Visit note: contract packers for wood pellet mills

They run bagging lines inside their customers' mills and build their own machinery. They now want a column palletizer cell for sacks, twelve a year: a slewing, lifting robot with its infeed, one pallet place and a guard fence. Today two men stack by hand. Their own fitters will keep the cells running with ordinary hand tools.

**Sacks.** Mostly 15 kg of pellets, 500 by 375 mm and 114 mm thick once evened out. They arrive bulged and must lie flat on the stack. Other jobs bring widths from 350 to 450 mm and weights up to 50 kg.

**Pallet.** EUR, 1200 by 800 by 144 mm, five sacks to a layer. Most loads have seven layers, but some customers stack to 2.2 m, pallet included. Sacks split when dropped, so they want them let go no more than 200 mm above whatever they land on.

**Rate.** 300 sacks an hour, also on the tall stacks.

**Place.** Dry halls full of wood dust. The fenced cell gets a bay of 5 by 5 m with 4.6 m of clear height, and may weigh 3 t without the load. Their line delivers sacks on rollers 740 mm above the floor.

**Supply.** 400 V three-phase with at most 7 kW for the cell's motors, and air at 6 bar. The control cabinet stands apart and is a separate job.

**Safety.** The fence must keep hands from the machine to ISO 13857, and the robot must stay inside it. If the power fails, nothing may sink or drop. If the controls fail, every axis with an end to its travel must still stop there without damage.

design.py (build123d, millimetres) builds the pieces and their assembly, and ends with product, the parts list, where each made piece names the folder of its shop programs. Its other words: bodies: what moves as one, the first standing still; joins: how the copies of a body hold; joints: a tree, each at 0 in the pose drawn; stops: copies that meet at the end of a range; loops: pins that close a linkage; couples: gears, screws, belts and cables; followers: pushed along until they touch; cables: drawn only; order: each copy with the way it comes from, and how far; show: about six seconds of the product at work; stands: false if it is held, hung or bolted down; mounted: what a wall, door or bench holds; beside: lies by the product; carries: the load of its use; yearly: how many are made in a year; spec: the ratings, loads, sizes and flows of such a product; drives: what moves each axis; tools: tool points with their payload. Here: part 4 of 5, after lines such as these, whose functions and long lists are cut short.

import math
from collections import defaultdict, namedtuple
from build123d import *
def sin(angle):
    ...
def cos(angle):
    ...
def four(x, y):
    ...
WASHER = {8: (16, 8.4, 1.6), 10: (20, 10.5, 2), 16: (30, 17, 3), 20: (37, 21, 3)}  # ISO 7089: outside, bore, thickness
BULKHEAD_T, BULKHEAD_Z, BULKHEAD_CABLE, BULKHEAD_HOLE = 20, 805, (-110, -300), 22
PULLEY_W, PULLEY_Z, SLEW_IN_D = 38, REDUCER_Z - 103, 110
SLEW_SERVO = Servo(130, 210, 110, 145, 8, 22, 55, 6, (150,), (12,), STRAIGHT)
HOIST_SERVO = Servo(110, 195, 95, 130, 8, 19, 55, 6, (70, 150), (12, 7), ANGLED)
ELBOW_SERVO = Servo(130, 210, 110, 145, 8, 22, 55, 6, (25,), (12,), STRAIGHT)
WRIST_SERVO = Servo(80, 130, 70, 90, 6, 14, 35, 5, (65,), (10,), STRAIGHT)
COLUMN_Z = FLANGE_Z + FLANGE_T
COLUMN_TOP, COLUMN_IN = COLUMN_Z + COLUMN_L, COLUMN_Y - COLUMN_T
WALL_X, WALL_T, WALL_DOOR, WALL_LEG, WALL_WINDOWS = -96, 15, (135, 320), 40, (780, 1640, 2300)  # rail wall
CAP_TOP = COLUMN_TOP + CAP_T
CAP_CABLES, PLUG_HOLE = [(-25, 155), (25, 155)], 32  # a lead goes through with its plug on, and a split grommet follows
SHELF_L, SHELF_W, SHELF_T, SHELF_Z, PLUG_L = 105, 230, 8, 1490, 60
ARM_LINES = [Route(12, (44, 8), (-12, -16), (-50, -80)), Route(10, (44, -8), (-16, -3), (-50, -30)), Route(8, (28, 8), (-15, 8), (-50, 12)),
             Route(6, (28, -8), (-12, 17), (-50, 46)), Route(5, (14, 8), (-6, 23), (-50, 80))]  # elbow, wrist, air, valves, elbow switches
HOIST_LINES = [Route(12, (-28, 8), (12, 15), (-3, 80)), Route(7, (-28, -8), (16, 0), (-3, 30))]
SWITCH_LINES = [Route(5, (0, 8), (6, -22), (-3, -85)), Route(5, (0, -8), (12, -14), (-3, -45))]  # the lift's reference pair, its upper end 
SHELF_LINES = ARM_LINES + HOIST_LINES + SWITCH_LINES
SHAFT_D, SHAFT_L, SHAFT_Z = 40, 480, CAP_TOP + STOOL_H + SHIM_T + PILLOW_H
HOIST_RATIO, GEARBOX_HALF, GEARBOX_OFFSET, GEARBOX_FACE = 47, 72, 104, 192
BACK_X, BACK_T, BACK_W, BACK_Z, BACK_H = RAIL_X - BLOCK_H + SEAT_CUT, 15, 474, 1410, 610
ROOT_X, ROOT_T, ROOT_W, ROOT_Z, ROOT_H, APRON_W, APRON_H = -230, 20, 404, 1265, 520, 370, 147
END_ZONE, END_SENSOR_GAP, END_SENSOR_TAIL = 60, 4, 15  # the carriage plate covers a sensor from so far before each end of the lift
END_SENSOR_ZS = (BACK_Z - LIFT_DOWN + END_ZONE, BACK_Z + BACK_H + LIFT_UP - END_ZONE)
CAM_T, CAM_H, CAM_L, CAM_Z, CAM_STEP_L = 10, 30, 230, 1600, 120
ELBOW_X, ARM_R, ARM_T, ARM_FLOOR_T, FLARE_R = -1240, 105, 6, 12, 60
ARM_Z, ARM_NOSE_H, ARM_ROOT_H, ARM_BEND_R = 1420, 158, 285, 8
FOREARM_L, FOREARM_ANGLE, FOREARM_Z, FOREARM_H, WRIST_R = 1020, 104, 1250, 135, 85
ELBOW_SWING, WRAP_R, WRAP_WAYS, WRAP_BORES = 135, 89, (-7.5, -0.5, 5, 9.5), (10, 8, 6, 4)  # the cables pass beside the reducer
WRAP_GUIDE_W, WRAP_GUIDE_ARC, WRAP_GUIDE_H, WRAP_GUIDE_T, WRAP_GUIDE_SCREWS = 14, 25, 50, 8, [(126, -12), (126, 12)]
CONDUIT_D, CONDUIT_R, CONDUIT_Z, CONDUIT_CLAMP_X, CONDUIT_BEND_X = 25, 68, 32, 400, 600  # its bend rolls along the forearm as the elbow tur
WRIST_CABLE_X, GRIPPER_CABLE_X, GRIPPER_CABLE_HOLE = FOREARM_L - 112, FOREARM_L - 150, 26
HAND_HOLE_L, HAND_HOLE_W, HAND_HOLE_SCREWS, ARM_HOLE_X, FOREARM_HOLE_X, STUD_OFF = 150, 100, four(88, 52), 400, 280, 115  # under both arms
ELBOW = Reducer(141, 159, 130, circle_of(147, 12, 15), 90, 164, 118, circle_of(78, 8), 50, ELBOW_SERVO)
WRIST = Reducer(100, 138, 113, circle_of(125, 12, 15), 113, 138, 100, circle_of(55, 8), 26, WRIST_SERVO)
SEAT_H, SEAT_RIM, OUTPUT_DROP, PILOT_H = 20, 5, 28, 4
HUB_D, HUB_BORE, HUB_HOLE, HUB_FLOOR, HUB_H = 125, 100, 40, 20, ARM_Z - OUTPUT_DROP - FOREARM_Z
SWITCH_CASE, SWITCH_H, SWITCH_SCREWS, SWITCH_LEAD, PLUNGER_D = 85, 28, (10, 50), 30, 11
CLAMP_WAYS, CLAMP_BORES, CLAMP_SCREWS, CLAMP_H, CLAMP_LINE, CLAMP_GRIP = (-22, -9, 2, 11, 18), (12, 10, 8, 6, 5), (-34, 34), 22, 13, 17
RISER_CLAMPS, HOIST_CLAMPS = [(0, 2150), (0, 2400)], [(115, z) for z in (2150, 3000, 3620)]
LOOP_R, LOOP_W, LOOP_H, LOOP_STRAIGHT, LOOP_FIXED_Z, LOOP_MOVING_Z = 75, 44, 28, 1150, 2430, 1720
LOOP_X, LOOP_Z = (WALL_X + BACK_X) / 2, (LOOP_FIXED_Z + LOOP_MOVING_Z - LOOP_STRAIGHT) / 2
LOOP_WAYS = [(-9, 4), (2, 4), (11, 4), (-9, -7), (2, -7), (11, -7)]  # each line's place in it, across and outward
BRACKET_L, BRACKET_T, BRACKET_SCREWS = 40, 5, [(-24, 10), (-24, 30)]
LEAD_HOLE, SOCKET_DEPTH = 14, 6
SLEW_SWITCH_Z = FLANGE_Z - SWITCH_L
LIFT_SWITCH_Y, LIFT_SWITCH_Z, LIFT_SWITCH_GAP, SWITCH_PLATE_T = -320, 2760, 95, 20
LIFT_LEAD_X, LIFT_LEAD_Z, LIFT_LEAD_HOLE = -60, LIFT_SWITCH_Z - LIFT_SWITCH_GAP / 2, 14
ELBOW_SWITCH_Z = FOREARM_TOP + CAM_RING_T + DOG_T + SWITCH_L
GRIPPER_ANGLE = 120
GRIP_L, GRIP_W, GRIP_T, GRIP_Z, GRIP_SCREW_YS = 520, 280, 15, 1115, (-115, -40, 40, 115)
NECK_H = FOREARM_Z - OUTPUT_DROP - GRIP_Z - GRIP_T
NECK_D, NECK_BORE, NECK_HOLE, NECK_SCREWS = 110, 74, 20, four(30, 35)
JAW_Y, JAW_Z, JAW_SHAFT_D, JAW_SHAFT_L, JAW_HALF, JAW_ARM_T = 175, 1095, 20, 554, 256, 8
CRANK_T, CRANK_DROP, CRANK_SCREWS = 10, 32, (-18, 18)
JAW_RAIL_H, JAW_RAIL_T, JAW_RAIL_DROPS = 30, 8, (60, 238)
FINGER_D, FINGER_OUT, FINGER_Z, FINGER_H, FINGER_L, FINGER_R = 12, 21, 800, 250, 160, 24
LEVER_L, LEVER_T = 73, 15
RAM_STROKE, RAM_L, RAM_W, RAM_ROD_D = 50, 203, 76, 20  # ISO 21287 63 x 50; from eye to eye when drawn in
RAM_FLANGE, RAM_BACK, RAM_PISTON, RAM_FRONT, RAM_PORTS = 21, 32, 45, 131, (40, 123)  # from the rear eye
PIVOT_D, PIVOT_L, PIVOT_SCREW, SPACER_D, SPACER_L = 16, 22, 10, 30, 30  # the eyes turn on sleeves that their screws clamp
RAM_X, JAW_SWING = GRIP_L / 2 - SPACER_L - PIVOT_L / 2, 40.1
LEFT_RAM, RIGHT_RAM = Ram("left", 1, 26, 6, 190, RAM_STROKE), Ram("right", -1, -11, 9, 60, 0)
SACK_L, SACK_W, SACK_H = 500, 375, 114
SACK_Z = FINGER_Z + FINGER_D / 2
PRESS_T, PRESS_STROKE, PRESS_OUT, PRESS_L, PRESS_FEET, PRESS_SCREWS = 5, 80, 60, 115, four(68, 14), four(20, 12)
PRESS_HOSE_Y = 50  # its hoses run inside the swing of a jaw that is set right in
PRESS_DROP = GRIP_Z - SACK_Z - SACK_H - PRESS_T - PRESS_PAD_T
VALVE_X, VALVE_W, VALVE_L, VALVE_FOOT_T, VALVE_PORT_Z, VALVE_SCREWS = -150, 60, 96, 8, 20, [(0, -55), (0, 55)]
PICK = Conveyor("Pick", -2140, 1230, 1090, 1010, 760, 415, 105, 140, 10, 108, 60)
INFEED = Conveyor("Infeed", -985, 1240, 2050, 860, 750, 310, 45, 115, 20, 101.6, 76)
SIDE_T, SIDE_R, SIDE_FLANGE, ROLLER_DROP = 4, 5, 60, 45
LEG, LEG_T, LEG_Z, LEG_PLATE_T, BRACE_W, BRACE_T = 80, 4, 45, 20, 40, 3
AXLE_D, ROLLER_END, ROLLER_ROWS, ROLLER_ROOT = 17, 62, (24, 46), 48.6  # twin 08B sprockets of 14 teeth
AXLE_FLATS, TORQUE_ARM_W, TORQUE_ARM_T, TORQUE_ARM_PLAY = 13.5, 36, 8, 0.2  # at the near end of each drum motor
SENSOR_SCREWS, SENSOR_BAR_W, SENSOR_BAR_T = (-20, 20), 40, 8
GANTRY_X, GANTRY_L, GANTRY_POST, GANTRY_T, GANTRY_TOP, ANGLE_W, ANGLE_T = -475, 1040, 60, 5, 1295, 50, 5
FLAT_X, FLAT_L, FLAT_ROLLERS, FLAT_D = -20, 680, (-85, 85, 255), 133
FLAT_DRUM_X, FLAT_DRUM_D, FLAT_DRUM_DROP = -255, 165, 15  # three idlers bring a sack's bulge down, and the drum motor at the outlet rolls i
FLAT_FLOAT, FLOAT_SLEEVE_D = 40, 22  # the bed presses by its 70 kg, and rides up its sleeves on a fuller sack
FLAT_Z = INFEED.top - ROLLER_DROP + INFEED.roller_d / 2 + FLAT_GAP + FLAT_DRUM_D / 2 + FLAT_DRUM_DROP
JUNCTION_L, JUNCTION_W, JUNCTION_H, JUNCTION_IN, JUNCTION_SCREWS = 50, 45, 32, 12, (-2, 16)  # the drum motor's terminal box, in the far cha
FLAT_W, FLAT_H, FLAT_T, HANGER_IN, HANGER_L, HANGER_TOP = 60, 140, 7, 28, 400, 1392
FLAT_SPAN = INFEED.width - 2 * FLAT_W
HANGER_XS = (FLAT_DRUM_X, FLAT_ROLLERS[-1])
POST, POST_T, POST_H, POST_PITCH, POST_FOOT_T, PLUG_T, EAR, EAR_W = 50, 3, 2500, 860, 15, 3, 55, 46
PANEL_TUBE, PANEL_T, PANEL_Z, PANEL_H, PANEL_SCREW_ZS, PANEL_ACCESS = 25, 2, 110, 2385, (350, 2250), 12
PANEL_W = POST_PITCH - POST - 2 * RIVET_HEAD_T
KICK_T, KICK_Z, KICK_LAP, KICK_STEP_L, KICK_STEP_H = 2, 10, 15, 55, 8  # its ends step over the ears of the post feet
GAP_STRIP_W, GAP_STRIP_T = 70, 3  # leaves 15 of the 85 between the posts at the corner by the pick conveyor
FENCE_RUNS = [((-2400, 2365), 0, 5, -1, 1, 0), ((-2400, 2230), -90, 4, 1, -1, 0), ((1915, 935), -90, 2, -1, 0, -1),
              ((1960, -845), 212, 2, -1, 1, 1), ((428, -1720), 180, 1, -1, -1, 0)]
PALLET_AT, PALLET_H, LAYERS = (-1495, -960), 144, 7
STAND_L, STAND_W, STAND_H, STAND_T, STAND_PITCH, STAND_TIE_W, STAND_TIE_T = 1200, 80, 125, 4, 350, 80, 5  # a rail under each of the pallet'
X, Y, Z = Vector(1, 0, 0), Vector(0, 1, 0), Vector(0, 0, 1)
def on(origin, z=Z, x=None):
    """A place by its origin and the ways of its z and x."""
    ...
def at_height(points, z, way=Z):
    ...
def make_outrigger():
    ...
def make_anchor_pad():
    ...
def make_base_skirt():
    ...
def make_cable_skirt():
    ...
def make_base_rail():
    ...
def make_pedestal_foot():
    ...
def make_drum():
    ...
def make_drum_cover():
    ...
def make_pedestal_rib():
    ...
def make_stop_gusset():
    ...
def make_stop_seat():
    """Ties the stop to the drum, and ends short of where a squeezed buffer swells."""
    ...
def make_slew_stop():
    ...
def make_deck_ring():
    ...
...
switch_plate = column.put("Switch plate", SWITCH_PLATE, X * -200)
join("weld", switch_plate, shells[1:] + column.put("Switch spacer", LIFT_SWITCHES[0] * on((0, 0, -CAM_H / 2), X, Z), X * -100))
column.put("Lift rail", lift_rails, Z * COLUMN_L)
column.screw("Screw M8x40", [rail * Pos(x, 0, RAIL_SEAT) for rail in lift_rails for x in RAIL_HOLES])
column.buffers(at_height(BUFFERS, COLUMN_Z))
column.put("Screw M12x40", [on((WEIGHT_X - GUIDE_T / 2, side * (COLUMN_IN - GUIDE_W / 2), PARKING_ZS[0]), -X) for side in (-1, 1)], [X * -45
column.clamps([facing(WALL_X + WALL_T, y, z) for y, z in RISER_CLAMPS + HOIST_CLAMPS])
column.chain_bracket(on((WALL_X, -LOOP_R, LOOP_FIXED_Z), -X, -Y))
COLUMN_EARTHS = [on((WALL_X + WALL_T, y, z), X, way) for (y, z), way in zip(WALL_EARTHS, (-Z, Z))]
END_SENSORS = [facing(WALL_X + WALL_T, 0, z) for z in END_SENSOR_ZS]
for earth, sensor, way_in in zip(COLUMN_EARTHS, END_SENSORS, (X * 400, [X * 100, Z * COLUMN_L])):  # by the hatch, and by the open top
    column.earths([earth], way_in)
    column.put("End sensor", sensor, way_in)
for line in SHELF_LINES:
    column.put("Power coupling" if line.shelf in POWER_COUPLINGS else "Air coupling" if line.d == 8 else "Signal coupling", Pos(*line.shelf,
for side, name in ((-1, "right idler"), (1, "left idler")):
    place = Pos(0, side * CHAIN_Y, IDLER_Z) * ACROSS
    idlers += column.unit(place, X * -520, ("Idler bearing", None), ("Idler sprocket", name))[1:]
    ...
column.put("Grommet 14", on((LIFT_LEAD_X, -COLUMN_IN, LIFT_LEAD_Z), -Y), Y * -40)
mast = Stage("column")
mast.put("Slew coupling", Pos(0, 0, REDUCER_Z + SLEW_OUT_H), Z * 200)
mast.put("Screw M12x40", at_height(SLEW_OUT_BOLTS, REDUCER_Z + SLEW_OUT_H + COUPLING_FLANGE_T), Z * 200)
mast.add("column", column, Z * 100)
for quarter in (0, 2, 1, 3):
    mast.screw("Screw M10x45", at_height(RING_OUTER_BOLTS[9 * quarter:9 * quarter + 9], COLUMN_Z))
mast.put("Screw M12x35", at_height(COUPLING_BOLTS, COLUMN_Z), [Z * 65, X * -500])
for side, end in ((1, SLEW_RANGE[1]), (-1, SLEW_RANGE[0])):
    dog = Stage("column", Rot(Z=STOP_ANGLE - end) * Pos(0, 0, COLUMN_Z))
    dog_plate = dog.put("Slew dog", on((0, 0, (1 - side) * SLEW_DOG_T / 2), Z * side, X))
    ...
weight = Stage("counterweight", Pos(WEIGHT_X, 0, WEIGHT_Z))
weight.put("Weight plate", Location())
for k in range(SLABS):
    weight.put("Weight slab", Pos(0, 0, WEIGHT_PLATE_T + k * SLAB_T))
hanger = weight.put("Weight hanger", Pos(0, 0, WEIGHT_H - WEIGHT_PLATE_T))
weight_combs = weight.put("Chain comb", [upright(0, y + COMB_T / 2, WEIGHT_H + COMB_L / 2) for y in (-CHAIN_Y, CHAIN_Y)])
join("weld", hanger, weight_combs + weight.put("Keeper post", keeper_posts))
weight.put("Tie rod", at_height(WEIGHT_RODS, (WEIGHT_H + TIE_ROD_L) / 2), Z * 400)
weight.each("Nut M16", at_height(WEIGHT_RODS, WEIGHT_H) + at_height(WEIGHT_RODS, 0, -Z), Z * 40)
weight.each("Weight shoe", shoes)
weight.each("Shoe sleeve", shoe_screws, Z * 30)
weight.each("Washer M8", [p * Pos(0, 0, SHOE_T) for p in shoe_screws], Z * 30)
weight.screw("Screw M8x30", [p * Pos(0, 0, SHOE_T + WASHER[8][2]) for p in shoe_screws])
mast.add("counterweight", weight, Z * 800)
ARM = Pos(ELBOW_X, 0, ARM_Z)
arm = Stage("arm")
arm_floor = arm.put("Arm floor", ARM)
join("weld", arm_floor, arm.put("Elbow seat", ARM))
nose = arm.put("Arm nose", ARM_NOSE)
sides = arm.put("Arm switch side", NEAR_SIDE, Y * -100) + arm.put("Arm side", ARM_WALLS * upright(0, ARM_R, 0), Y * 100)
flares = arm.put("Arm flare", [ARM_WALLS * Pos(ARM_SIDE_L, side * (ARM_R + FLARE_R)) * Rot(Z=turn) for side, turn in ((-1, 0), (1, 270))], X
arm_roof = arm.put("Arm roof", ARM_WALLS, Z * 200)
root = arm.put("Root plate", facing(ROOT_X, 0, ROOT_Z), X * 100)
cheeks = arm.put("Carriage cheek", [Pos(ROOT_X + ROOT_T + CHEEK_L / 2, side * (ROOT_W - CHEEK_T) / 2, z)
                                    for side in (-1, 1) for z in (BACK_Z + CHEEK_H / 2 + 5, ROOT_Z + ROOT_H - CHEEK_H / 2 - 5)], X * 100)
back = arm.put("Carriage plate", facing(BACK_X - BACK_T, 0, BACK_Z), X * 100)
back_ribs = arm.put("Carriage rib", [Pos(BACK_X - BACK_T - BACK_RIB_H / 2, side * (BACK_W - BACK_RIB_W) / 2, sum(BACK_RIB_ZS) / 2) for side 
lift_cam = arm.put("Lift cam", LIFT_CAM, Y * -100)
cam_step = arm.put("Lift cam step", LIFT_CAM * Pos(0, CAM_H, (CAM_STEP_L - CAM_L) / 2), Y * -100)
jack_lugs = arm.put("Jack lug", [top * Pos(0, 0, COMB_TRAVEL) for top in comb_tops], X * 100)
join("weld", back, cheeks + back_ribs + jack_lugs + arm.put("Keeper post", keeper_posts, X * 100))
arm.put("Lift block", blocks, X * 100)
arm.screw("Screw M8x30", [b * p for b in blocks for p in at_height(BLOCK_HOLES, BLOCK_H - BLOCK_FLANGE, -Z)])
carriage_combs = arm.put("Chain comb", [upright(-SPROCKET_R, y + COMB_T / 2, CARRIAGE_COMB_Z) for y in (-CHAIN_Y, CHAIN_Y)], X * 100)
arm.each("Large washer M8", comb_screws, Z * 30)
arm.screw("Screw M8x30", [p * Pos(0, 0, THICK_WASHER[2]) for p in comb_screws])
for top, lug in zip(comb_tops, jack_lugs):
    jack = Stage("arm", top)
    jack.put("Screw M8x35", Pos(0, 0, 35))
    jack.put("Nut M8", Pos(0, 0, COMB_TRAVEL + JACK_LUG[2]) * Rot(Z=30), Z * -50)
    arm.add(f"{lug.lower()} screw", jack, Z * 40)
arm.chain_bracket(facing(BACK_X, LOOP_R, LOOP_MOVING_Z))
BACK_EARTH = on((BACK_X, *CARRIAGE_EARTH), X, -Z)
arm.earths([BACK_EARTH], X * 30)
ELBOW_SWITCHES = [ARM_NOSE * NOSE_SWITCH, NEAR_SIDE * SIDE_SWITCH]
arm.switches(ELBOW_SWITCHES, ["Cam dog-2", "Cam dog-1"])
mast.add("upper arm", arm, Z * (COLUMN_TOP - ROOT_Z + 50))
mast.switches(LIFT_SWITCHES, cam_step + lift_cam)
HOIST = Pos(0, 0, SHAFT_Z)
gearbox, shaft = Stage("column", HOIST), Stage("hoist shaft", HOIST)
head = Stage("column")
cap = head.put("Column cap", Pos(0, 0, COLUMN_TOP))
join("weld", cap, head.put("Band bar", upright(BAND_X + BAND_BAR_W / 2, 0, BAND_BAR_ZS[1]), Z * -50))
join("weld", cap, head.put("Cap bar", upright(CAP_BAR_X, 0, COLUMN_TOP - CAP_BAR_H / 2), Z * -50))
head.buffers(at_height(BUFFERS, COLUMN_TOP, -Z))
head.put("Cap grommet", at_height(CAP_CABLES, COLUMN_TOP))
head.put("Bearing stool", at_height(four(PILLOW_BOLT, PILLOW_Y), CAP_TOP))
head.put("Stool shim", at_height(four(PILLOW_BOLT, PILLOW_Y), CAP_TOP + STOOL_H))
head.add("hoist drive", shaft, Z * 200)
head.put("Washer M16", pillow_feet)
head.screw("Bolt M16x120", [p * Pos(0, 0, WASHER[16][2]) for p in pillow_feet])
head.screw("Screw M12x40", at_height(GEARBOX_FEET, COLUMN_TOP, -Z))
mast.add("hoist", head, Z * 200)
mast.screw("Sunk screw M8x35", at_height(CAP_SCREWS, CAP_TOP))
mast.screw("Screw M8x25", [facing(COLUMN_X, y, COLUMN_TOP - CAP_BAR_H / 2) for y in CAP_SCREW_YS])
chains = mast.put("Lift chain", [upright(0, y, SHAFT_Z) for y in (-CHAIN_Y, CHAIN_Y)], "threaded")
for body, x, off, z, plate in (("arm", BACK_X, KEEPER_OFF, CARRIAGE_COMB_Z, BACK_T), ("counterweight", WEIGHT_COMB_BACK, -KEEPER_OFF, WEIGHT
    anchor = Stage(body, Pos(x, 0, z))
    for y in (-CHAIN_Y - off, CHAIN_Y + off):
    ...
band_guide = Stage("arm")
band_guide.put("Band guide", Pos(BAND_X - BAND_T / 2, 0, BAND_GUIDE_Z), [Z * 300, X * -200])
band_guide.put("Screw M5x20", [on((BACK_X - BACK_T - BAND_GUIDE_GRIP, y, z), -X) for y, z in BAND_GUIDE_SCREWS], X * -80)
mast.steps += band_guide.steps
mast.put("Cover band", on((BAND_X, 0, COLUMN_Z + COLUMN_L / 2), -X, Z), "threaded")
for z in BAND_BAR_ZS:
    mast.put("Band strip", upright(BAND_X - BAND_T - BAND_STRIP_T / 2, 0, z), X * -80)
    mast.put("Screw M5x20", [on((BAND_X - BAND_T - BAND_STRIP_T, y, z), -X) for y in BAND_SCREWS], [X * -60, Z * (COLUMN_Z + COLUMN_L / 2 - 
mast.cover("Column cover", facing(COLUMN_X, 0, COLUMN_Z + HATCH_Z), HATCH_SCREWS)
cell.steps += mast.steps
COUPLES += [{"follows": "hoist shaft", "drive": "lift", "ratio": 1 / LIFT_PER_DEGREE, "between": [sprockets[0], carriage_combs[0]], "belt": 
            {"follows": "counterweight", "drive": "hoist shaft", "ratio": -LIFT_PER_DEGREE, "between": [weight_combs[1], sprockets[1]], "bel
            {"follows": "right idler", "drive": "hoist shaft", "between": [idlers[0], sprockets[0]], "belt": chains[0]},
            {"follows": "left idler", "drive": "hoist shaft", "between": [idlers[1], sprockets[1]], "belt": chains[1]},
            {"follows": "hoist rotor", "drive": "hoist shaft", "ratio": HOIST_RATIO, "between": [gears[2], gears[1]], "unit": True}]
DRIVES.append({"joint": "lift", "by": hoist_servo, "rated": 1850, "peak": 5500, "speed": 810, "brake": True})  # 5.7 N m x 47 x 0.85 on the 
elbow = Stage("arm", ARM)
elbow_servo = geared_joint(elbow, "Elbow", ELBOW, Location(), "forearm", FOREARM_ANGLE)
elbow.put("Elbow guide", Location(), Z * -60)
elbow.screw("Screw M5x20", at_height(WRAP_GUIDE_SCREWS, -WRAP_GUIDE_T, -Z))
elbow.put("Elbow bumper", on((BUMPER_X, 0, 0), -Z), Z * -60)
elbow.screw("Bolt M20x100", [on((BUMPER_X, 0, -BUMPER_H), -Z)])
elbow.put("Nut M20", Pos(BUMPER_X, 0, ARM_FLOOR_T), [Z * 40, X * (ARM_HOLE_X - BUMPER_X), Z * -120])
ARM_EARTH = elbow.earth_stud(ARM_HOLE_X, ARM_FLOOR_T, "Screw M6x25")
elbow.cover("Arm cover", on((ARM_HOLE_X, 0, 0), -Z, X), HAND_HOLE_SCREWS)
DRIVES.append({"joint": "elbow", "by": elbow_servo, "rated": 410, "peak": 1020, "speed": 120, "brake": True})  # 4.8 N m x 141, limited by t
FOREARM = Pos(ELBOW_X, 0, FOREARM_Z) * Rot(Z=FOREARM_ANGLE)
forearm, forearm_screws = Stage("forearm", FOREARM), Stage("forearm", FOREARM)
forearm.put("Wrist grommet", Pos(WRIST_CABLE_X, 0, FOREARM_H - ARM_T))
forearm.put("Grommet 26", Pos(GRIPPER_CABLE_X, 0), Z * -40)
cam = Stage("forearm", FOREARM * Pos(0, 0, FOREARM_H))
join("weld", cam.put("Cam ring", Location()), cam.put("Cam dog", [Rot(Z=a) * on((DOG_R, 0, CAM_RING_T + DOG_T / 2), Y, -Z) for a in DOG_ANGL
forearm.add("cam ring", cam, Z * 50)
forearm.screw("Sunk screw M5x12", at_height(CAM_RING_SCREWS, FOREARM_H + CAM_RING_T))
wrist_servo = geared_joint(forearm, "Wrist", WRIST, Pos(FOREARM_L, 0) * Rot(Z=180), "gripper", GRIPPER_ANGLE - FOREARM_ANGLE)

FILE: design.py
forearm.put("Conduit clamp", Pos(CONDUIT_CLAMP_X, CONDUIT_R, ARM_T), [Vector(FOREARM_HOLE_X - CONDUIT_CLAMP_X, -CONDUIT_R, 5), Z * -100])
forearm.screw("Screw M6x16", [on((CONDUIT_CLAMP_X, CONDUIT_R, 0), -Z)])
FOREARM_EARTH = forearm.earth_stud(FOREARM_HOLE_X, ARM_T, "Screw M6x16")
forearm.cover("Arm cover", on((FOREARM_HOLE_X, 0, 0), -Z, X), HAND_HOLE_SCREWS)
forearm_screws.add("forearm", forearm, Z * -60)
forearm_screws.each("Screw M10x35", at_height(ELBOW.taps, HUB_H - HUB_FLOOR, -Z), Z * 170)
cell.steps += elbow.steps + forearm_screws.steps
joint("wrist", "hinge", "forearm", "gripper", FOREARM * Pos(FOREARM_L, 0), range=[-180, 180])
DRIVES.append({"joint": "wrist", "by": wrist_servo, "rated": 90, "peak": 270, "speed": 180, "brake": True})  # 1.27 N m x 100 x 0.72

# ---------------------------------------------------------------- gripper
WRIST_AT = point(FOREARM, FOREARM_L)
GRIPPER = Pos(WRIST_AT.X, WRIST_AT.Y) * Rot(Z=GRIPPER_ANGLE)
VALVES = Pos(VALVE_X, 0, GRIP_Z + GRIP_T)
gripper = Stage("gripper", GRIPPER)
gripper.put("Gripper deck", Pos(0, 0, GRIP_Z))
gripper.put("Valve block", VALVES)

gripper.screw("Screw M5x20", [VALVES * p for p in at_height(VALVE_SCREWS, VALVE_FOOT_T)])


def half_turn(ram):
    """The right jaw, and the end that drives it, are the left ones turned round."""
    return Rot(Z=90 - 90 * ram.side)


def ram_place(ram):
    return on((ram.side * RAM_X, *rear_eye(ram)), (0, cos(ram.slant), -sin(ram.slant)), X * -ram.side)


def gripper_end(piece, ram):
    end, half = Stage("gripper", GRIPPER), half_turn(ram)
    plate = end.put(piece, facing((ram.side * (GRIP_L + GRIP_T) - GRIP_T) / 2, 0, JAW_Z))
    join("press", plate, end.each("Jaw bush", [half * facing(GRIP_L / 2, y, JAW_Z) for y in (-JAW_Y, JAW_Y)], Z * -40))
    gripper.add(f"{ram.name} end", end, X * (80 * ram.side))
    gripper.screw("Screw M8x30", [half * facing(GRIP_L / 2 + GRIP_T, y, GRIP_Z + GRIP_T / 2) for y in GRIP_SCREW_YS])


gripper_end("Gripper end", LEFT_RAM)
CRANK_FACES = [(CRANK_T - JAW_HALF, 1), (-(PICK.pitch + JAW_ARM_T) / 2, 1), (JAW_HALF - CRANK_T, -1)]  # where each arm is clamped, and on which side it lies
for ram in (LEFT_RAM, RIGHT_RAM):
    jaw, comb = (Stage(f"{ram.name} jaw", GRIPPER * half_turn(ram)) for _ in range(2))
    jaw_shaft = jaw.put("Jaw shaft", facing(-JAW_SHAFT_L / 2, JAW_Y, JAW_Z))
    hubs = [("Jaw crank", facing(x - CRANK_T * (way > 0), JAW_Y, JAW_Z)) for x, way in CRANK_FACES]
    hubs.insert(2, ("Jaw lever", facing(RAM_X - PIVOT_L / 2 - LEVER_T, JAW_Y, JAW_Z) * Rot(Z=-ram.side * ram.lean)))
    for piece, place in hubs:
        join("weld", jaw_shaft, jaw.put(piece, place, X * 600))
    jaw_arms = comb.put("Jaw arm", [facing(x - JAW_ARM_T * (way < 0), JAW_Y, JAW_Z) for x, way in CRANK_FACES])
    jaw_rails = comb.put("Jaw rail", [facing(0, JAW_Y + FINGER_OUT + (FINGER_D + JAW_RAIL_T) / 2, JAW_Z - drop) for drop in JAW_RAIL_DROPS], Y * -150)
    bars = comb.put("Finger", [on((k * PICK.pitch, JAW_Y + FINGER_OUT, FINGER_Z), Z, -Y) for k in range(-2, 3)], Y * -100)
    bars = bars + comb.put("Jaw rod", [Pos(k * PICK.pitch, JAW_Y + FINGER_OUT, JAW_Z - JAW_RAIL_DROPS[1] - JAW_RAIL_H / 2) for k in (-1.5, 0.5, 1.5)], Y * -200)
    for rail in jaw_rails:
        join("weld", [rail], jaw_arms + bars)
    jaw.add(f"{ram.name} comb", comb, Z * -60)
    clamps = [on((x + way * JAW_ARM_T, JAW_Y + y, JAW_Z - CRANK_DROP), X * way) for x, way in CRANK_FACES for y in CRANK_SCREWS]
    jaw.each("Washer M8", clamps, Z * 10)
    jaw.screw("Screw M8x20", [place * Pos(0, 0, WASHER[8][2]) for place in clamps])
    gripper.add(f"{ram.name} jaw", jaw, X * -600)
gripper_end("Gripper horn", RIGHT_RAM)

for ram, kind in ((LEFT_RAM, "Long jaw"), (RIGHT_RAM, "Jaw")):
    side, outward = ram.name, X * ram.side
    front, rear = on((ram.side * (RAM_X - PIVOT_L / 2), *lever_eye(ram)), outward), on((ram.side * (RAM_X + PIVOT_L / 2), *rear_eye(ram)), -outward)
    gripper.each("Long spacer", [rear * Pos(0, 0, -SPACER_L)], Z * 50)
    cylinder = gripper.unit(ram_place(ram), (Y * sin(ram.slant) + Z * cos(ram.slant)) * 100, (f"{kind} cylinder", f"{side} cylinder"), (f"{kind} piston", f"{side} piston"))
    for body, eye, screw in ((f"{side} jaw", front, "Screw M10x40"), ("gripper", rear, "Screw M10x70")):
        pivot = Stage(body, GRIPPER * eye)
        pivot.put("Pivot sleeve", Location(), Z * 50)
        pivot.put("Washer M10", Pos(0, 0, PIVOT_L), Z * 50)
        pivot.screw(screw, [Pos(0, 0, PIVOT_L + WASHER[PIVOT_SCREW][2])])
        gripper.steps += pivot.steps
    joint(f"{side} jaw", "hinge", "gripper", f"{side} jaw", GRIPPER * half_turn(ram) * facing(0, JAW_Y, JAW_Z), range=[0, JAW_SWING])
    joint(f"{side} cylinder", "hinge", "gripper", f"{side} cylinder", GRIPPER * rear * Pos(0, 0, PIVOT_L / 2))  # the linkage lets it rock only 1 degree
    joint(f"{side} stroke", "slide", f"{side} cylinder", f"{side} piston", GRIPPER * ram_place(ram) * Pos(0, 0, RAM_FRONT), range=[-ram.out, RAM_STROKE - ram.out])
    LOOPS.append({"between": [f"{side} piston", f"{side} jaw"], "at": listed(point(GRIPPER * front, z=PIVOT_L / 2)), "axis": listed(heading(GRIPPER * front))})
    DRIVES.append({"joint": f"{side} stroke", "by": cylinder, "rated": 1680, "peak": 1870, "speed": 150})  # pulling and pushing at 6 bar

hand = Stage("gripper", GRIPPER)
hand.put("Gripper neck", Pos(0, 0, GRIP_Z + GRIP_T), Z * -50)
hand.each("Screw M10x35", at_height(WRIST.taps, GRIP_Z + GRIP_T + NECK_H - HUB_FLOOR, -Z), Z * 130)
hand.add("gripper", gripper, Z * -200)
hand.screw("Screw M8x35", at_height(NECK_SCREWS, GRIP_Z, -Z))
press_cylinder = hand.unit(Pos(0, 0, GRIP_Z), [Z * -70, X * 450], ("Press cylinder", None), ("Press piston", "press plate"))
hand.screw("Screw M6x25", at_height(PRESS_FEET, GRIP_Z - 10, -Z))
presser = Stage("press plate", GRIPPER * on((0, 0, GRIP_Z - PRESS_DROP), -Z, X))
press_plate = presser.put("Press plate", Location(), X * 550)
presser.screw("Sunk screw M5x12", at_height(PRESS_SCREWS, PRESS_T))
join("glue", press_plate, presser.put("Press pad", Pos(0, 0, PRESS_T), [Z * 20, X * 550]))
cell.steps += hand.steps + presser.steps
joint("press", "slide", "gripper", "press plate", GRIPPER * Pos(0, 0, GRIP_Z - 90), range=[PRESS_OUT - PRESS_STROKE, PRESS_OUT])
DRIVES.append({"joint": "press", "by": press_cylinder, "rated": 110, "peak": 196, "speed": 200})  # at 4 bar


# ---------------------------------------------------------------- conveyors
SENSOR = Pos(0, 0, PICK.top - PICK.depth + SIDE_T + SENSOR_BAR_T)  # it looks up between the middle rollers and stops the sack's front edge there


def roller_places(c):
    return [upright(x, c.width / 2 - SIDE_T, c.top - ROLLER_DROP) for x in roller_stations(c)]


def conveyor(c):
    """The last roller is a drum motor; chains pass its turn from roller to roller."""
    s = Stage("frame", Pos(c.x + c.length / 2, c.y + c.width / 2))
    dx, dy = c.length / 2 - c.leg_in, (c.width - LEG) / 2
    plates = s.put("Leg plate", at_height(four(dx, dy), LEG_Z))
    legs = s.put(f"{c.name} leg", at_height(four(dx, dy), LEG_Z + LEG_PLATE_T))
    braces = s.put(f"{c.name} brace", around(facing(LEG / 2 - dx, -dy, c.brace_z), 2), Z * 400)
    ties = s.put(f"{c.name} tie", around(upright(dx, dy - LEG / 2, c.top - c.depth - LEG / 2 - 10), 2), Z * 150)
    sides = s.put(f"{c.name} side", around(facing(0, -c.width / 2, c.top), 2))
    join("weld", legs, plates)
    for others in (braces, sides):
        join("weld", legs, [others[0]] * 2 + [others[1]] * 2)
    join("weld", legs, [ties[1], ties[0], ties[0], ties[1]])
    if c is PICK:
        join("weld", s.put("Sensor bar", SENSOR * Pos(0, 0, -SENSOR_BAR_T / 2) * ACROSS, X * c.length), sides)
    for place in at_height(four(dx, dy), 0):
        leveller = Stage("frame", s.base * place)
        stem = leveller.put("Levelling foot", Location())
        leveller.put("Nut M16", on((0, 0, LEG_Z), -Z))
        s.add(stem[0].lower(), leveller, Z * -80)
    places, rollers = roller_places(c), []
    bodies = [f"{c.name.lower()} roller {k + 1}" for k in range(c.rollers)]
    for place, body in zip(places[:-1], bodies):
        rollers.append(s.unit(place, X * c.length, (f"{c.name} roller axle", None), (f"{c.name} roller", body)))
    motor = Stage("frame", s.base * places[-1])
    rollers.append(motor.unit(Location(), Y * 100, (f"{c.name} drum motor axle", None), (f"{c.name} drum motor", bodies[-1])))
    motor.put("Torque arm", Pos(0, 0, c.width - 2 * SIDE_T - TORQUE_ARM_T), Z * 30)
    s.add(f"{c.name.lower()} drum motor", motor, X * c.length)
    for place, body in zip(places, bodies):
        spins(body, "frame", s.base * place * Pos(0, 0, c.width / 2))
    s.screw("Screw M8x20", [on((x, side * c.width / 2, c.top - ROLLER_DROP), Y * side) for side in (-1, 1) for x in roller_stations(c)])
    loops = s.put(f"{c.name} chain", [place * Pos(0, 0, ROLLER_ROWS[k % 2]) for k, place in enumerate(places[:-1])], "threaded")
    COUPLES.extend({"follows": bodies[k], "drive": bodies[k + 1], "between": [rollers[k][1], rollers[k + 1][1]], "belt": loops[k]} for k in reversed(range(c.rollers - 1)))
    DRIVES.append({"joint": bodies[-1], "by": rollers[-1], "rated": 6, "peak": 12, "speed": 700})
    return s


pick, infeed = conveyor(PICK), conveyor(INFEED)
pick.put("Sack sensor", SENSOR, X * -150)
pick.screw("Screw M5x12", [SENSOR * Pos(0, y, 5) for y in SENSOR_SCREWS])

FRONT, REAR = INFEED.y, INFEED.y + INFEED.width
gantry, flattener, hangers = Stage("frame"), Stage("flattener"), Stage("frame")
corners = four((GANTRY_L - GANTRY_POST) / 2, INFEED.width / 2 - GANTRY_POST)
posts = gantry.put("Gantry post", [on((GANTRY_X + GANTRY_L / 2 + x, (FRONT + REAR) / 2 + y, INFEED.top), Z, Y * y) for x, y in corners])
join("weld", posts, ["Infeed side-1"] * 2 + ["Infeed side-2"] * 2)
join("weld", posts[:2], gantry.put("Gantry front rail", facing(GANTRY_X, FRONT, GANTRY_TOP)))
join("weld", posts[2:], gantry.put("Gantry back rail", on((GANTRY_X + GANTRY_L, REAR, GANTRY_TOP), -X, -Y)))
end_rails = gantry.put("Gantry end rail", [upright(GANTRY_X, REAR - ANGLE_W, GANTRY_TOP), on((GANTRY_X + GANTRY_L, FRONT + ANGLE_W, GANTRY_TOP), Y, -X)])
join("weld", posts, end_rails + end_rails[::-1])
infeed.steps[5:5] = gantry.steps  # welded on before the rollers go in

flat_rollers = [upright(FLAT_X + x, REAR - FLAT_W, FLAT_Z) for x in FLAT_ROLLERS]
FAR_CHANNEL, FLAT_DRUM = facing(FLAT_X, REAR - FLAT_W, FLAT_Z), upright(FLAT_X + FLAT_DRUM_X, REAR - FLAT_W, FLAT_Z - FLAT_DRUM_DROP)
flattener.put("Flattener far channel", FAR_CHANNEL)
flat_motor = flattener.unit(FLAT_DRUM, Y * -100, ("Flattener motor axle", None), ("Flattener end roller", "flattener roller 1"))
for k, place in enumerate(flat_rollers, 2):
    flattener.unit(place, Y * -100, ("Flattener axle", None), ("Flattener roller", f"flattener roller {k}"))
for k, place in enumerate([FLAT_DRUM, *flat_rollers], 1):
    spins(f"flattener roller {k}", "flattener", place * Pos(0, 0, FLAT_SPAN / 2))
DRIVES.append({"joint": "flattener roller 1", "by": flat_motor, "rated": 13, "peak": 26, "speed": 322})  # its rim keeps pace with the infeed
near_channel = flattener.put("Flattener channel", on((FLAT_X, FRONT + FLAT_W, FLAT_Z), -X, -Y), Y * -100)
axle_ends = [place * end for place in flat_rollers for end in (on((0, 0, 0), -Z), Pos(0, 0, FLAT_SPAN))] + [FLAT_DRUM * tap for tap in FLAT_AXLE_TAPS]
flattener.screw("Screw M8x20", [end * Pos(0, 0, FLAT_T) for end in axle_ends])
flattener.put("Terminal box", FAR_CHANNEL * JUNCTION, Y * 80)
flattener.screw("Screw M5x16", [FAR_CHANNEL * JUNCTION * on((x, 0, -FLAT_T), -Z) for x in JUNCTION_SCREWS])
HANGERS = [(FLAT_X + x, y) for x in HANGER_XS for y in (FRONT + HANGER_IN, REAR - HANGER_IN)]
FLOAT_Z = FLAT_Z + FLAT_H / 2 - FLAT_T
FLOAT_TOP = FLOAT_Z + FLAT_T + FLAT_FLOAT
hangers.put("Float sleeve", at_height(HANGERS, FLOAT_Z))
hangers.put("Hanger rod", at_height(HANGERS, HANGER_TOP))
upper_washers = hangers.put("Washer M16", at_height(HANGERS, FLOAT_TOP), Z * HANGER_L)
hangers.put("Nut M16", at_height(HANGERS, FLOAT_TOP + WASHER[16][2]), Z * HANGER_L)
lower_washers = []
for seat in at_height(HANGERS, FLOAT_Z, -Z):
    way = [Z * -28, Y * (seat.position.Y - (FRONT + REAR) / 2) / 4]
    lower_washers += hangers.put("Washer M16", seat, way)
    hangers.put("Nut M16", seat * Pos(0, 0, WASHER[16][2]), way)
hangers.put("Nut M16", at_height(HANGERS, GANTRY_TOP, -Z), Z * 150)  # these set the height, and those above the rail lock it
flattener.steps += hangers.steps
joint("flattener", "slide", "frame", "flattener", Pos(FLAT_X, (FRONT + REAR) / 2, FLOAT_Z), range=[0, FLAT_FLOAT], holds_by="load")
STOPS += [{"joint": "flattener", "at": at, "between": near_channel + washers[:1]} for at, washers in ((0, lower_washers), (FLAT_FLOAT, upper_washers))]
cell.add("pick conveyor", pick, X * -1500)
cell.add("infeed conveyor", infeed, X * 2500)
cell.add("flattener", flattener, [Z * (GANTRY_TOP - HANGER_TOP - 3), Y * 1000])
cell.put("Nut M16", at_height(HANGERS, GANTRY_TOP + ANGLE_T), Z * 120)

# ---------------------------------------------------------------- pallet and sacks
LAYER = [Pos(-SACK_W / 2 - 3, k * (SACK_W + 10)) for k in (-1, 0, 1)] + [Pos(SACK_L / 2 + 3, k * 320) * Rot(Z=90) for k in (-1, 1)]
BOND = [(4,), (3, 4), (3,), (1, 2), (0, 1)]  # the sacks of the layer below that each sack lies on
stand = Stage("frame", Pos(*PALLET_AT))
stand_ties = stand.put("Stand tie", [on((0, y, STAND_TIE_T / 2), X, Z) for y in (-STAND_L / 3, STAND_L / 3)])
stand_rails = stand.put("Stand rail", [upright(x, STAND_L / 2, (STAND_H + STAND_TIE_T) / 2) for x in (-STAND_PITCH, 0, STAND_PITCH)])
for rail in stand_rails:
    join("weld", [rail], stand_ties)
cell.add("pallet stand", stand, Y * -1500)
MOUNTED += stand_ties
beneath = pallet = cell.put("Pallet", Pos(*PALLET_AT, STAND_H), [Z * 100, Y * -1500])
join("rests", pallet, stand_rails)
for k in range(LAYERS):
    sacks = cell.put("Sack", [Pos(*PALLET_AT, STAND_H + PALLET_H + k * SACK_H) * Rot(Z=180 * k) * place for place in LAYER], Z * 200)
    for sack, bearers in zip(sacks, BOND):
        join("rests", [sack], [beneath[i] for i in bearers] if k else pallet)
    beneath = sacks
cell.put("Sack", GRIPPER * Pos(0, 0, SACK_Z), heading(GRIPPER, X * -700), "sack")
JAWS_OPEN = {"left stroke": -RAM_STROKE, "right stroke": RAM_STROKE}
joint("sack", "slide", "gripper", "sack", GRIPPER * on((0, 0, SACK_Z), -Z), range=[0, 1200], after={"lift": 1250, **JAWS_OPEN}, loose=True)

# ---------------------------------------------------------------- fence
UPRIGHT_X = (PANEL_W - PANEL_TUBE) / 2
for start, direction, panels, mesh_side, first_ear, last_ear in FENCE_RUNS:
    run = Stage("frame", Pos(*start) * Rot(Z=direction))
    for k in range(panels + 1):
        post = Stage("frame", run.base * Pos(k * POST_PITCH, 0))
        if k == 0 and first_ear:
            piece, turn = "Corner foot", 45 * first_ear - 45
        elif k == panels and last_ear:
            piece, turn = "Corner foot", 135 - 45 * last_ear
        else:
            piece, turn = "Post foot", 0
        post_foot, tube = post.put(piece, Rot(Z=turn)), post.put("Fence post", Pos(0, 0, POST_FOOT_T))
        join("weld", post_foot, tube)
        if start == FENCE_RUNS[0][0] and k == 0:
            join("weld", tube, post.put("Gap strip", Pos(0, -(POST + GAP_STRIP_W) / 2, (POST_H + POST_FOOT_T - PLUG_T) / 2), Y * -50))
        join("press", post.put("Post cap", Pos(0, 0, POST_H - PLUG_T)), tube)
        join("crimp", post.each("Rivet nut", [Pos(0, 0, POST_FOOT_T) * p for p in POST_NUTS], Z * 20), tube)
        run.add(tube[0].lower(), post, Z * 100)
        MOUNTED += post_foot
    for k in range(panels):
        middle = Pos((k + 0.5) * POST_PITCH, 0) * Rot(Z=90 - 90 * mesh_side)
        panel = Stage("frame", run.base * middle * Pos(0, 0, PANEL_Z))
        uprights = panel.put("Panel upright", around(Pos(UPRIGHT_X, 0), 2))
        panel_rails = panel.put("Panel rail", [facing(PANEL_TUBE - PANEL_W / 2, 0, z) for z in (PANEL_TUBE / 2, PANEL_H / 2, PANEL_H - PANEL_TUBE / 2)], Y * 50)
        for one in uprights:
            join("weld", [one], panel_rails)
        join("weld", panel.put("Mesh", Pos(0, PANEL_TUBE / 2, PANEL_H / 2), Y * 50), panel_rails)
        join("weld", panel.put("Kick plate", Pos(0, -(PANEL_TUBE + KICK_T) / 2, KICK_Z - PANEL_Z), Y * -50), panel_rails[:1] + uprights)
        join("press", panel.put("Panel plug", around(Pos(UPRIGHT_X, 0, PANEL_H), 2)), uprights)
        run.add(f"panel {len(PLACES['Mesh'])}", panel, Z * POST_H)
        run.each("Screw M6x16", [middle * p for z in PANEL_SCREW_ZS for p in around(on((PANEL_W / 2 - PANEL_T, 0, z), -X), 2)], Z * 45)
    cell.steps += run.steps


# ================================================================ cables and hoses
def via(body, *corners, place=Location()):
    return [(body, point(place, *corner)) for corner in corners]


def lead(d, corners, finish="black rubber"):
    """A cable along straight runs, each corner rounded to five diameters where there is room."""
    spots = [spot for _, spot in corners]
    runs = [b - a for a, b in zip(spots, spots[1:])]
    ways = [run.normalized() for run in runs]
    wants = [0, *[5 * d * math.tan(math.radians(a.get_angle(b)) / 2) for a, b in zip(ways, ways[1:])], 0]
    shares = [min(1, 0.98 * run.length / max(a + b, 1)) for run, a, b in zip(runs, wants, wants[1:])]
    through = [[corners[0][0], listed(spots[0]), listed(ways[0])]]
    for k in range(1, len(spots) - 1):
        cut = max(wants[k] * min(shares[k - 1], shares[k]), 1)
        through += [[corners[k][0], listed(spots[k] - ways[k - 1] * cut), listed(ways[k - 1])], [corners[k][0], listed(spots[k] + ways[k] * cut), listed(ways[k])]]
    return {"d": d, "finish": finish, "through": through + [[corners[-1][0], listed(spots[-1]), listed(ways[-1])]]}


def from_socket(x, y, length=90):
    return via("frame", (x, y, 0), (x, y, -length), place=SOCKET)


def up_the_bore(x, y, z):
    return via("frame", (x, y, z), (x, y, PULLEY_Z - 100)) + via("column", (x, y, COLUMN_Z + 130))


def to_shelf(line):
    """The length that twists with the slew; unplugged at the shelf, it is drawn down the bore to change the belt."""
    fan = via("column", (*line.shelf, SHELF_Z - PLUG_L - 50), (*line.shelf, SHELF_Z - PLUG_L))
    return lead(line.d, from_socket(*line.socket) + up_the_bore(*line.bore, 220 + line.socket[1]) + fan, AIR if line.d == 8 else POWER)


def from_shelf(line):
    return via("column", (*line.shelf, SHELF_Z + PLUG_L), (*line.shelf, SHELF_Z + PLUG_L + 60))


def to_servo(body, place, s, straight, plug=0):
    return via(body, (0, 0, straight), (0, 0, 0), place=place * servo_socket(s, plug))


def into(body, socket, straight):
    return via(body, (0, 0, straight), (0, 0, -SOCKET_DEPTH), place=socket)


def to_switch(body, place, straight=40):
    return via(body, (SWITCH_LEAD, 0, -straight), (SWITCH_LEAD, 0, 0), place=place)


def to_earth(body, place):
    return into(body, place * TERMINAL_BARREL, 25)


def to_end_sensor(place):
    return via("column", (0, 0, END_SENSOR_TAIL + 30), (0, 0, END_SENSOR_TAIL), place=place)


def to_hoist(plug):
    """Up the back of the rail wall, through the cap and along the far sprocket."""
    x, y, hole, z = WALL_X + WALL_T + CLAMP_LINE, HOIST_CLAMPS[0][0] + CLAMP_WAYS[2 * plug], CAP_CABLES[plug], CAP_TOP + 64 - 16 * plug
    run = via("column", (x, y, HOIST_CLAMPS[0][1] - 100), (x, y, HOIST_CLAMPS[-1][1] + 45), (*hole, COLUMN_TOP - 40), (*hole, z), (170, hole[1], z),
              (GEARBOX_FACE + HOIST_SERVO.plugs[plug], 95, SHAFT_Z + 35))
    return lead(HOIST_SERVO.cables[plug], from_shelf(HOIST_LINES[plug]) + run + to_servo("column", HOIST * GEARBOX_INPUT, HOIST_SERVO, 85, plug), POWER)


def energy_chain(across=0, out=0, above=0):
    x, radius = LOOP_X + across, LOOP_R + out
    bend = [(x, y, LOOP_Z + z) for y, z in (polar(radius / cos(15), a) for a in range(195, 360, 30))]
    return via("column", (x, -radius, LOOP_FIXED_Z + above), *bend) + via("arm", (x, radius, LOOP_MOVING_Z + above))

def to_arm(way, z):
    """Up behind the rail wall, through the energy chain and the carriage's window, round the band guide and into the arm."""
    y, above, low, off = CLAMP_WAYS[way], BRACKET_L + 70 - 6 * way, z - 66, 6.5
    behind, inside, edge, outside = WALL_X + WALL_T + CLAMP_LINE, BACK_X - BACK_T - off, ROOT_W / 2 - off, ROOT_X + ROOT_T + off
    return (from_shelf(ARM_LINES[way]) + via("column", (behind, y, RISER_CLAMPS[0][1] - 100), (behind, y, LOOP_FIXED_Z + above))
            + energy_chain(*LOOP_WAYS[way], above)
            + via("arm", (inside, y, LOOP_MOVING_Z + above), (inside, y, z), (inside, edge, z), (outside, edge, low), (outside, y, low), (ROOT_X - 150, y, low)))


def conduit(across=0, up=0):
    """From under the elbow guide round the forearm's hub, and in a rolling bend to its clamp."""
    radius, z = CONDUIT_R + across, CONDUIT_Z + up
    bend = [(CONDUIT_BEND_X + x, y, z) for x, y in (polar(radius / cos(15), a) for a in range(-75, 90, 30))]
    return (via("arm", (WRAP_R - 6 + across, up, -WRAP_GUIDE_H - 12), (WRAP_R - 6 + across, up, z + FOREARM_Z - ARM_Z), place=ARM)
            + via("forearm", (70, -radius - 12, z), *bend, (CONDUIT_CLAMP_X - 15, radius, z), place=FOREARM))


def past_elbow(way):
    x, y = WRAP_HOLES[way]
    across, up = ((0, -5), (4, 3), (-4, 2), (-1, 8))[way]
    return via("arm", (x + 150, y, 80), (x, y, 80), (x, y, -WRAP_GUIDE_H - 3), place=ARM) + conduit(across, up)[1:]


def under_roof(y):
    """Out of the conduit, up, and forward under the forearm's roof."""
    return via("forearm", (300, y, CONDUIT_Z), (300, y, FOREARM_H - 18), (740, y, FOREARM_H - 18), place=FOREARM)


def to_valves(y, inside, z, port):
    """Out of the forearm's floor and in a slack turn round the gripper's neck."""
    turn = [(*polar(150, a), z) for a in range(130, -120, -40)]
    return (via("forearm", (GRIPPER_CABLE_X, y, inside), (GRIPPER_CABLE_X, y, z - FOREARM_Z), place=FOREARM)
            + via("gripper", *turn, place=GRIPPER) + into("gripper", GRIPPER * VALVES * port, 60))


def to_conveyors(socket, lane, place):
    """Out through that place in the far skirt's grommet, along the floor, up a leg and across to the far side frame."""
    x, y = INFEED.x + INFEED.length - 80 - lane, INFEED.y + 95
    return (from_socket(*socket) + via("frame", (370 - lane, 410 + lane, 60))
            + via("frame", (*place, -45), (*place, 45), place=SKIRT_GROMMET)
            + via("frame", (520 - lane, 780 + lane, 4), (x - 60, y + lane, 4), (x, y + lane, 4), (x, y + lane, 480), (x, INFEED.y + INFEED.width - 120 - lane, 480)))


def to_drum_motor(stage, c):
    return into("frame", stage.base * roller_places(c)[-1] * MOTOR_GLAND, 200)


AIR, POWER, EARTH = "#4a90d0 plastic", "#303030 plastic", "#7ab52a plastic"
TOP_RUN, ELBOW_LEADS = GRIP_Z + GRIP_T + VALVE_PORT_Z, Pos(ELBOW_X, 0, ELBOW_SWITCH_Z - SWITCH_LEAD)
CABLES = [
    lead(4, from_socket(-14, 10, 50) + to_earth("frame", BASE_EARTHS[0]), EARTH),
    lead(4, to_earth("frame", BASE_EARTHS[1])[::-1] + up_the_bore(0, 0, 260) + to_earth("column", COLUMN_EARTHS[0]), EARTH),
    lead(4, to_earth("column", COLUMN_EARTHS[1])[::-1] + via("column", (WALL_X + WALL_T + 10, -LOOP_R, LOOP_FIXED_Z + 80))
         + energy_chain(*LOOP_WAYS[5], 80) + to_earth("arm", BACK_EARTH), EARTH),
    lead(4, to_earth("arm", ARM_EARTH)[::-1] + past_elbow(3) + via("forearm", (330, CONDUIT_R, 30), (320, 0, 15), place=FOREARM) + to_earth("forearm", FOREARM_EARTH), EARTH),
    lead(LOOP_H, energy_chain(), "black plastic"),
    lead(CONDUIT_D, conduit(), "black plastic"),  # slit corrugated PA12 conduit round the forearm's lines
    lead(SLEW_SERVO.cables[0], from_socket(-44, 8) + to_servo("frame", SLEW_MOTOR, SLEW_SERVO, 120), POWER),
    *map(to_shelf, SHELF_LINES),
    to_hoist(0),
    to_hoist(1),
    lead(ELBOW_SERVO.cables[0], to_arm(0, 1596) + to_servo("arm", ARM * on((0, 0, SEAT_H + ELBOW.height), -Z, Y), ELBOW_SERVO, 150), POWER),
    lead(WRIST_SERVO.cables[0], to_arm(1, 1630) + past_elbow(0) + under_roof(76) + via("forearm", (800, 60, 60), (WRIST_CABLE_X, 0, 50), place=FOREARM)
         + to_servo("forearm", FOREARM * on((FOREARM_L, 0, SEAT_H + WRIST.height), -Z, -Y), WRIST_SERVO, 60), POWER),
    lead(8, to_arm(2, 1660) + past_elbow(1) + under_roof(66) + to_valves(-5, 110, 1200, VALVE_AIR), AIR),
    lead(6, to_arm(3, 1684) + past_elbow(2) + under_roof(58) + to_valves(5, 100, 1212, VALVE_SIGNAL)),
    lead(5, to_arm(4, 1704) + via("arm", (250, -50), (120, -69), place=ELBOW_LEADS) + to_switch("arm", ELBOW_SWITCHES[1], 36)),
    lead(5, to_switch("arm", ELBOW_SWITCHES[1], 36)[::-1] + via("arm", (-10, -69), place=ELBOW_LEADS) + to_switch("arm", ELBOW_SWITCHES[0], 36)),
    lead(5, from_shelf(SWITCH_LINES[0]) + via("column", (LIFT_LEAD_X, -210, 1900), (LIFT_LEAD_X, -210, LIFT_LEAD_Z), (LIFT_LEAD_X, LIFT_SWITCH_Y + SWITCH_LEAD, LIFT_LEAD_Z))
         + to_switch("column", LIFT_SWITCHES[0], 80)),
    lead(5, to_switch("column", LIFT_SWITCHES[0], 50 + CAM_H)[::-1] + to_switch("column", LIFT_SWITCHES[1], 50)),
    lead(5, from_shelf(SWITCH_LINES[1]) + via("column", (-70, -160, 1900), (-70, -160, END_SENSOR_ZS[1] - 100)) + to_end_sensor(END_SENSORS[1])),
    lead(5, from_socket(14, -8) + up_the_bore(-25, -10, 240) + via("column", (-36, -60, COLUMN_Z + 130), (-36, -60, END_SENSOR_ZS[0])) + to_end_sensor(END_SENSORS[0])),
    lead(5, from_socket(14, 0) + via("frame", (*BULKHEAD_CABLE, 300))
         + via("frame", (*BULKHEAD_CABLE, SLEW_SWITCH_Z + SWITCH_LEAD)) + to_switch("frame", DRUM_SWITCHES[1])),
    lead(5, to_switch("frame", DRUM_SWITCHES[1])[::-1] + to_switch("frame", DRUM_SWITCHES[0])),
    lead(7, to_conveyors((-50, -8), -8, (-8, 0)) + to_drum_motor(infeed, INFEED)),
    lead(7, to_conveyors((-40, -8), 0, (0, 0)) + via("frame", (-1000, 1980, 480)) + to_drum_motor(pick, PICK)),
    lead(5, to_conveyors((-14, -8), 8, (8, 0)) + via("frame", (-1500, 1972, 480)) + into("frame", pick.base * SENSOR * SENSOR_SOCKET, 50)),
    lead(7, to_conveyors((-35, 0), 16, (0, 8)) + via("frame", (-200, REAR - 136, 480), (-300, REAR - 136, 425), (-300, REAR + 8, 425), (-440, REAR + 8, 600), (-440, REAR + 8, 800))
         + into("flattener", FAR_CHANNEL * JUNCTION * JUNCTION_GLANDS[1], 70)),
    lead(7, into("flattener", FAR_CHANNEL * JUNCTION * JUNCTION_GLANDS[0], 100)[::-1] + via("flattener", (64, 8, -45), place=FLAT_DRUM) + into("flattener", FLAT_DRUM * FLAT_GLAND, 35)),
]


def hose(y, *corners):
    """From the valves' side that faces the neck."""
    return via("gripper", (VALVE_X + VALVE_W / 2, y, TOP_RUN), (corners[0][0], y, TOP_RUN), *corners, place=GRIPPER)


def to_ram(ram, port):
    return via(f"{ram.name} cylinder", (RAM_W / 2 + 28, 0, port), (RAM_W / 2, 0, port), place=GRIPPER * ram_place(ram))


for k, port in enumerate(RAM_PORTS):
    lane, left, right = 10 * k, point(ram_place(LEFT_RAM), z=port), point(ram_place(RIGHT_RAM), z=port)
    CABLES += [lead(6, hose(-30 - lane, (-85 - lane, -190, TOP_RUN), (-110 - lane, right.Y, right.Z)) + to_ram(RIGHT_RAM, port), AIR),
               lead(6, hose(-10 + lane, (-75 + lane, -80 + lane, TOP_RUN), (20 + 3 * lane, -80 + lane, TOP_RUN), (100 + lane, left.Y, TOP_RUN)) + to_ram(LEFT_RAM, port), AIR),
               lead(6, hose(40 - lane, (-90 + lane, 95 - lane, TOP_RUN), (-90 + lane, PRESS_HOSE_Y, 1036 + 48 * k), (-20, PRESS_HOSE_Y, 1036 + 48 * k), (-20, 24, 1036 + 48 * k)), AIR)]


def pose_over(x, y, turn):
    """Slew, elbow and wrist that bring the gripper over a point, with the sack's length at that angle."""
    bend = math.degrees(math.acos((x * x + y * y - ELBOW_X ** 2 - FOREARM_L ** 2) / (-2 * ELBOW_X * FOREARM_L)))
    slew = math.degrees(math.atan2(-y, -x) + math.atan2(FOREARM_L * sin(bend), FOREARM_L * cos(bend) - ELBOW_X))
    swing = 180 - bend - FOREARM_ANGLE
    return {"slew": round(slew, 2), "elbow": round(swing, 2), "wrist": round(turn - GRIPPER_ANGLE - slew - swing, 2)}


def copies(piece, part):
    return [place * part for place in PLACES[piece]]


if __name__ == "__main__":
    assembly = Compound(children=[
        *copies("Anchor pad", make_anchor_pad()),  # Anchor pad
        *copies("Outrigger", make_outrigger()),  # Outrigger
        *copies("Base skirt", make_base_skirt()),  # Base skirt
        *copies("Cable skirt", make_cable_skirt()),  # Cable skirt
        *copies("Base rail", make_base_rail()),  # Base rail
        *copies("Pedestal foot", make_pedestal_foot()),  # Pedestal foot
        *copies("Drum", make_drum()),  # Drum
        *copies("Drum cover", make_drum_cover()),  # Drum cover
        *copies("Stool shim", make_stool_shim()),  # Stool shim
        *copies("Column cover", make_column_cover()),  # Column cover
        *copies("Arm cover", make_arm_cover()),  # Arm cover
        *copies("Chain keeper", make_chain_keeper()),  # Chain keeper
        *copies("Pedestal rib", make_pedestal_rib()),  # Pedestal rib
        *copies("Stop gusset", make_stop_gusset()),  # Stop gusset
        *copies("Stop seat", make_stop_seat()),  # Stop seat
        *copies("Slew stop", make_slew_stop()),  # Slew stop
        *copies("Bulkhead", make_bulkhead()),  # Bulkhead
        *copies("Deck ring", make_deck_ring()),  # Deck ring
        *copies("Motor plate", make_motor_plate()),  # Motor plate
        *copies("Motor post", make_motor_post()),  # Motor post
        *copies("Belt lug", make_belt_lug()),  # Belt lug
        *copies("Column flange", make_column_flange()),  # Column flange
        *copies("Column left", make_column_left()),  # Column left
        *copies("Column right", make_column_right()),  # Column right
        *copies("Rail wall", make_rail_wall()),  # Rail wall
        *copies("Rail pad", make_rail_pad()),  # Rail pad
        *copies("Trough side", make_trough_side()),  # Trough side
        *copies("Plug shelf", make_plug_shelf()),  # Plug shelf
        *copies("Cap bar", make_cap_bar()),  # Cap bar
        *copies("Weight guide", make_weight_guide()),  # Weight guide
        *copies("Band bar", make_band_bar()),  # Band bar
        *copies("Band strip", make_band_strip()),  # Band strip
        *copies("Idler lug", make_idler_lug()),  # Idler lug
        *copies("Switch plate", make_switch_plate()),  # Switch plate
        *copies("Switch spacer", make_switch_spacer()),  # Switch spacer
        *copies("Column cap", make_column_cap()),  # Column cap
        *copies("Bearing stool", make_bearing_stool()),  # Bearing stool
        *copies("Hoist shaft", make_hoist_shaft()),  # Hoist shaft
        *copies("Chain comb", make_chain_comb()),  # Chain comb
        *copies("Jack lug", make_jack_lug()),  # Jack lug
        *copies("Keeper post", make_keeper_post()),  # Keeper post
        *copies("Weight slab", make_weight_slab()),  # Weight slab
        *copies("Weight plate", make_weight_plate()),  # Weight plate
        *copies("Weight hanger", make_weight_hanger()),  # Weight hanger
        *copies("Weight shoe", make_weight_shoe()),  # Weight shoe
        *copies("Carriage plate", make_carriage_plate()),  # Carriage plate
        *copies("Carriage rib", make_carriage_rib()),  # Carriage rib
        *copies("Band guide", make_band_guide()),  # Band guide
        *copies("Carriage cheek", make_carriage_cheek()),  # Carriage cheek
        *copies("Root plate", make_root_plate()),  # Root plate
        *copies("Lift cam", make_lift_cam()),  # Lift cam
        *copies("Lift cam step", make_lift_cam_step()),  # Lift cam step
        *copies("Slew cam", make_slew_cam()),  # Slew cam
        *copies("Slew dog", make_slew_dog()),  # Slew dog
        *copies("Dog ear", make_dog_ear()),  # Dog ear
        *copies("Arm floor", make_arm_floor()),  # Arm floor
        *copies("Elbow guide", make_elbow_guide()),  # Elbow guide
        *copies("Arm roof", make_arm_roof()),  # Arm roof
        *copies("Arm side", make_arm_side()),  # Arm side
        *copies("Arm switch side", make_arm_switch_side()),  # Arm switch side
        *copies("Arm nose", make_arm_nose()),  # Arm nose
        *copies("Arm flare", make_arm_flare()),  # Arm flare
        *copies("Elbow seat", make_elbow_seat()),  # Elbow seat
        *copies("Wrist seat", make_wrist_seat()),  # Wrist seat
        *copies("Forearm hub", make_forearm_hub()),  # Forearm hub
        *copies("Forearm floor", make_forearm_floor()),  # Forearm floor
        *copies("Forearm roof", make_forearm_roof()),  # Forearm roof
        *copies("Forearm side", make_forearm_side()),  # Forearm side
        *copies("Forearm heel", make_forearm_heel()),  # Forearm heel
        *copies("Forearm nose", make_forearm_nose()),  # Forearm nose
        *copies("Cam ring", make_cam_ring()),  # Cam ring
        *copies("Cam dog", make_cam_dog()),  # Cam dog
        *copies("Gripper neck", make_gripper_neck()),  # Gripper neck
        *copies("Gripper deck", make_gripper_deck()),  # Gripper deck
        *copies("Gripper end", make_gripper_end()),  # Gripper end
        *copies("Gripper horn", make_gripper_horn()),  # Gripper horn
        *copies("Jaw shaft", make_jaw_shaft()),  # Jaw shaft
        *copies("Jaw crank", make_jaw_crank()),  # Jaw crank
        *copies("Jaw arm", make_jaw_arm()),  # Jaw arm
        *copies("Jaw rail", make_jaw_rail()),  # Jaw rail
        *copies("Finger", make_finger()),  # Finger
        *copies("Jaw rod", make_jaw_rod()),  # Jaw rod
        *copies("Jaw lever", make_jaw_lever()),  # Jaw lever
        *copies("Press plate", make_press_plate()),  # Press plate
        *copies("Press pad", make_press_pad()),  # Press pad
        *copies("Pick side", make_pick_side()),  # Pick side
        *copies("Infeed side", make_infeed_side()),  # Infeed side
        *copies("Pick leg", make_pick_leg()),  # Pick leg
        *copies("Infeed leg", make_infeed_leg()),  # Infeed leg
        *copies("Pick brace", make_pick_brace()),  # Pick brace
        *copies("Infeed brace", make_infeed_brace()),  # Infeed brace
        *copies("Pick tie", make_pick_tie()),  # Pick tie
        *copies("Sensor bar", make_sensor_bar()),  # Sensor bar
        *copies("Infeed tie", make_infeed_tie()),  # Infeed tie
        *copies("Leg plate", make_leg_plate()),  # Leg plate
        *copies("Torque arm", make_torque_arm()),  # Torque arm

        *copies("Gantry post", make_gantry_post()),  # Gantry post
        *copies("Gantry front rail", make_gantry_front_rail()),  # Gantry front rail
        *copies("Gantry back rail", make_gantry_back_rail()),  # Gantry back rail
        *copies("Gantry end rail", make_gantry_end_rail()),  # Gantry end rail
        *copies("Flattener channel", make_flattener_channel()),  # Flattener channel
        *copies("Flattener far channel", make_flattener_far_channel()),  # Flattener far channel
        *copies("Fence post", make_fence_post()),  # Fence post
        *copies("Post foot", make_post_foot()),  # Post foot
        *copies("Corner foot", make_corner_foot()),  # Corner foot
        *copies("Panel upright", make_panel_upright()),  # Panel upright
        *copies("Panel rail", make_panel_rail()),  # Panel rail
        *copies("Kick plate", make_kick_plate()),  # Kick plate
        *copies("Gap strip", make_gap_strip()),  # Gap strip
        *copies("Stand rail", make_stand_rail()),  # Stand rail
        *copies("Stand tie", make_stand_tie()),  # Stand tie
        *copies("Slew servo", make_servo(SLEW_SERVO)),  # Slew servo
        *copies("Slew rotor", make_servo_rotor(SLEW_SERVO)),  # Slew rotor
        *copies("Hoist servo", make_servo(HOIST_SERVO)),  # Hoist servo
        *copies("Hoist rotor", make_servo_rotor(HOIST_SERVO)),  # Hoist rotor
        *copies("Elbow servo", make_servo(ELBOW_SERVO)),  # Elbow servo
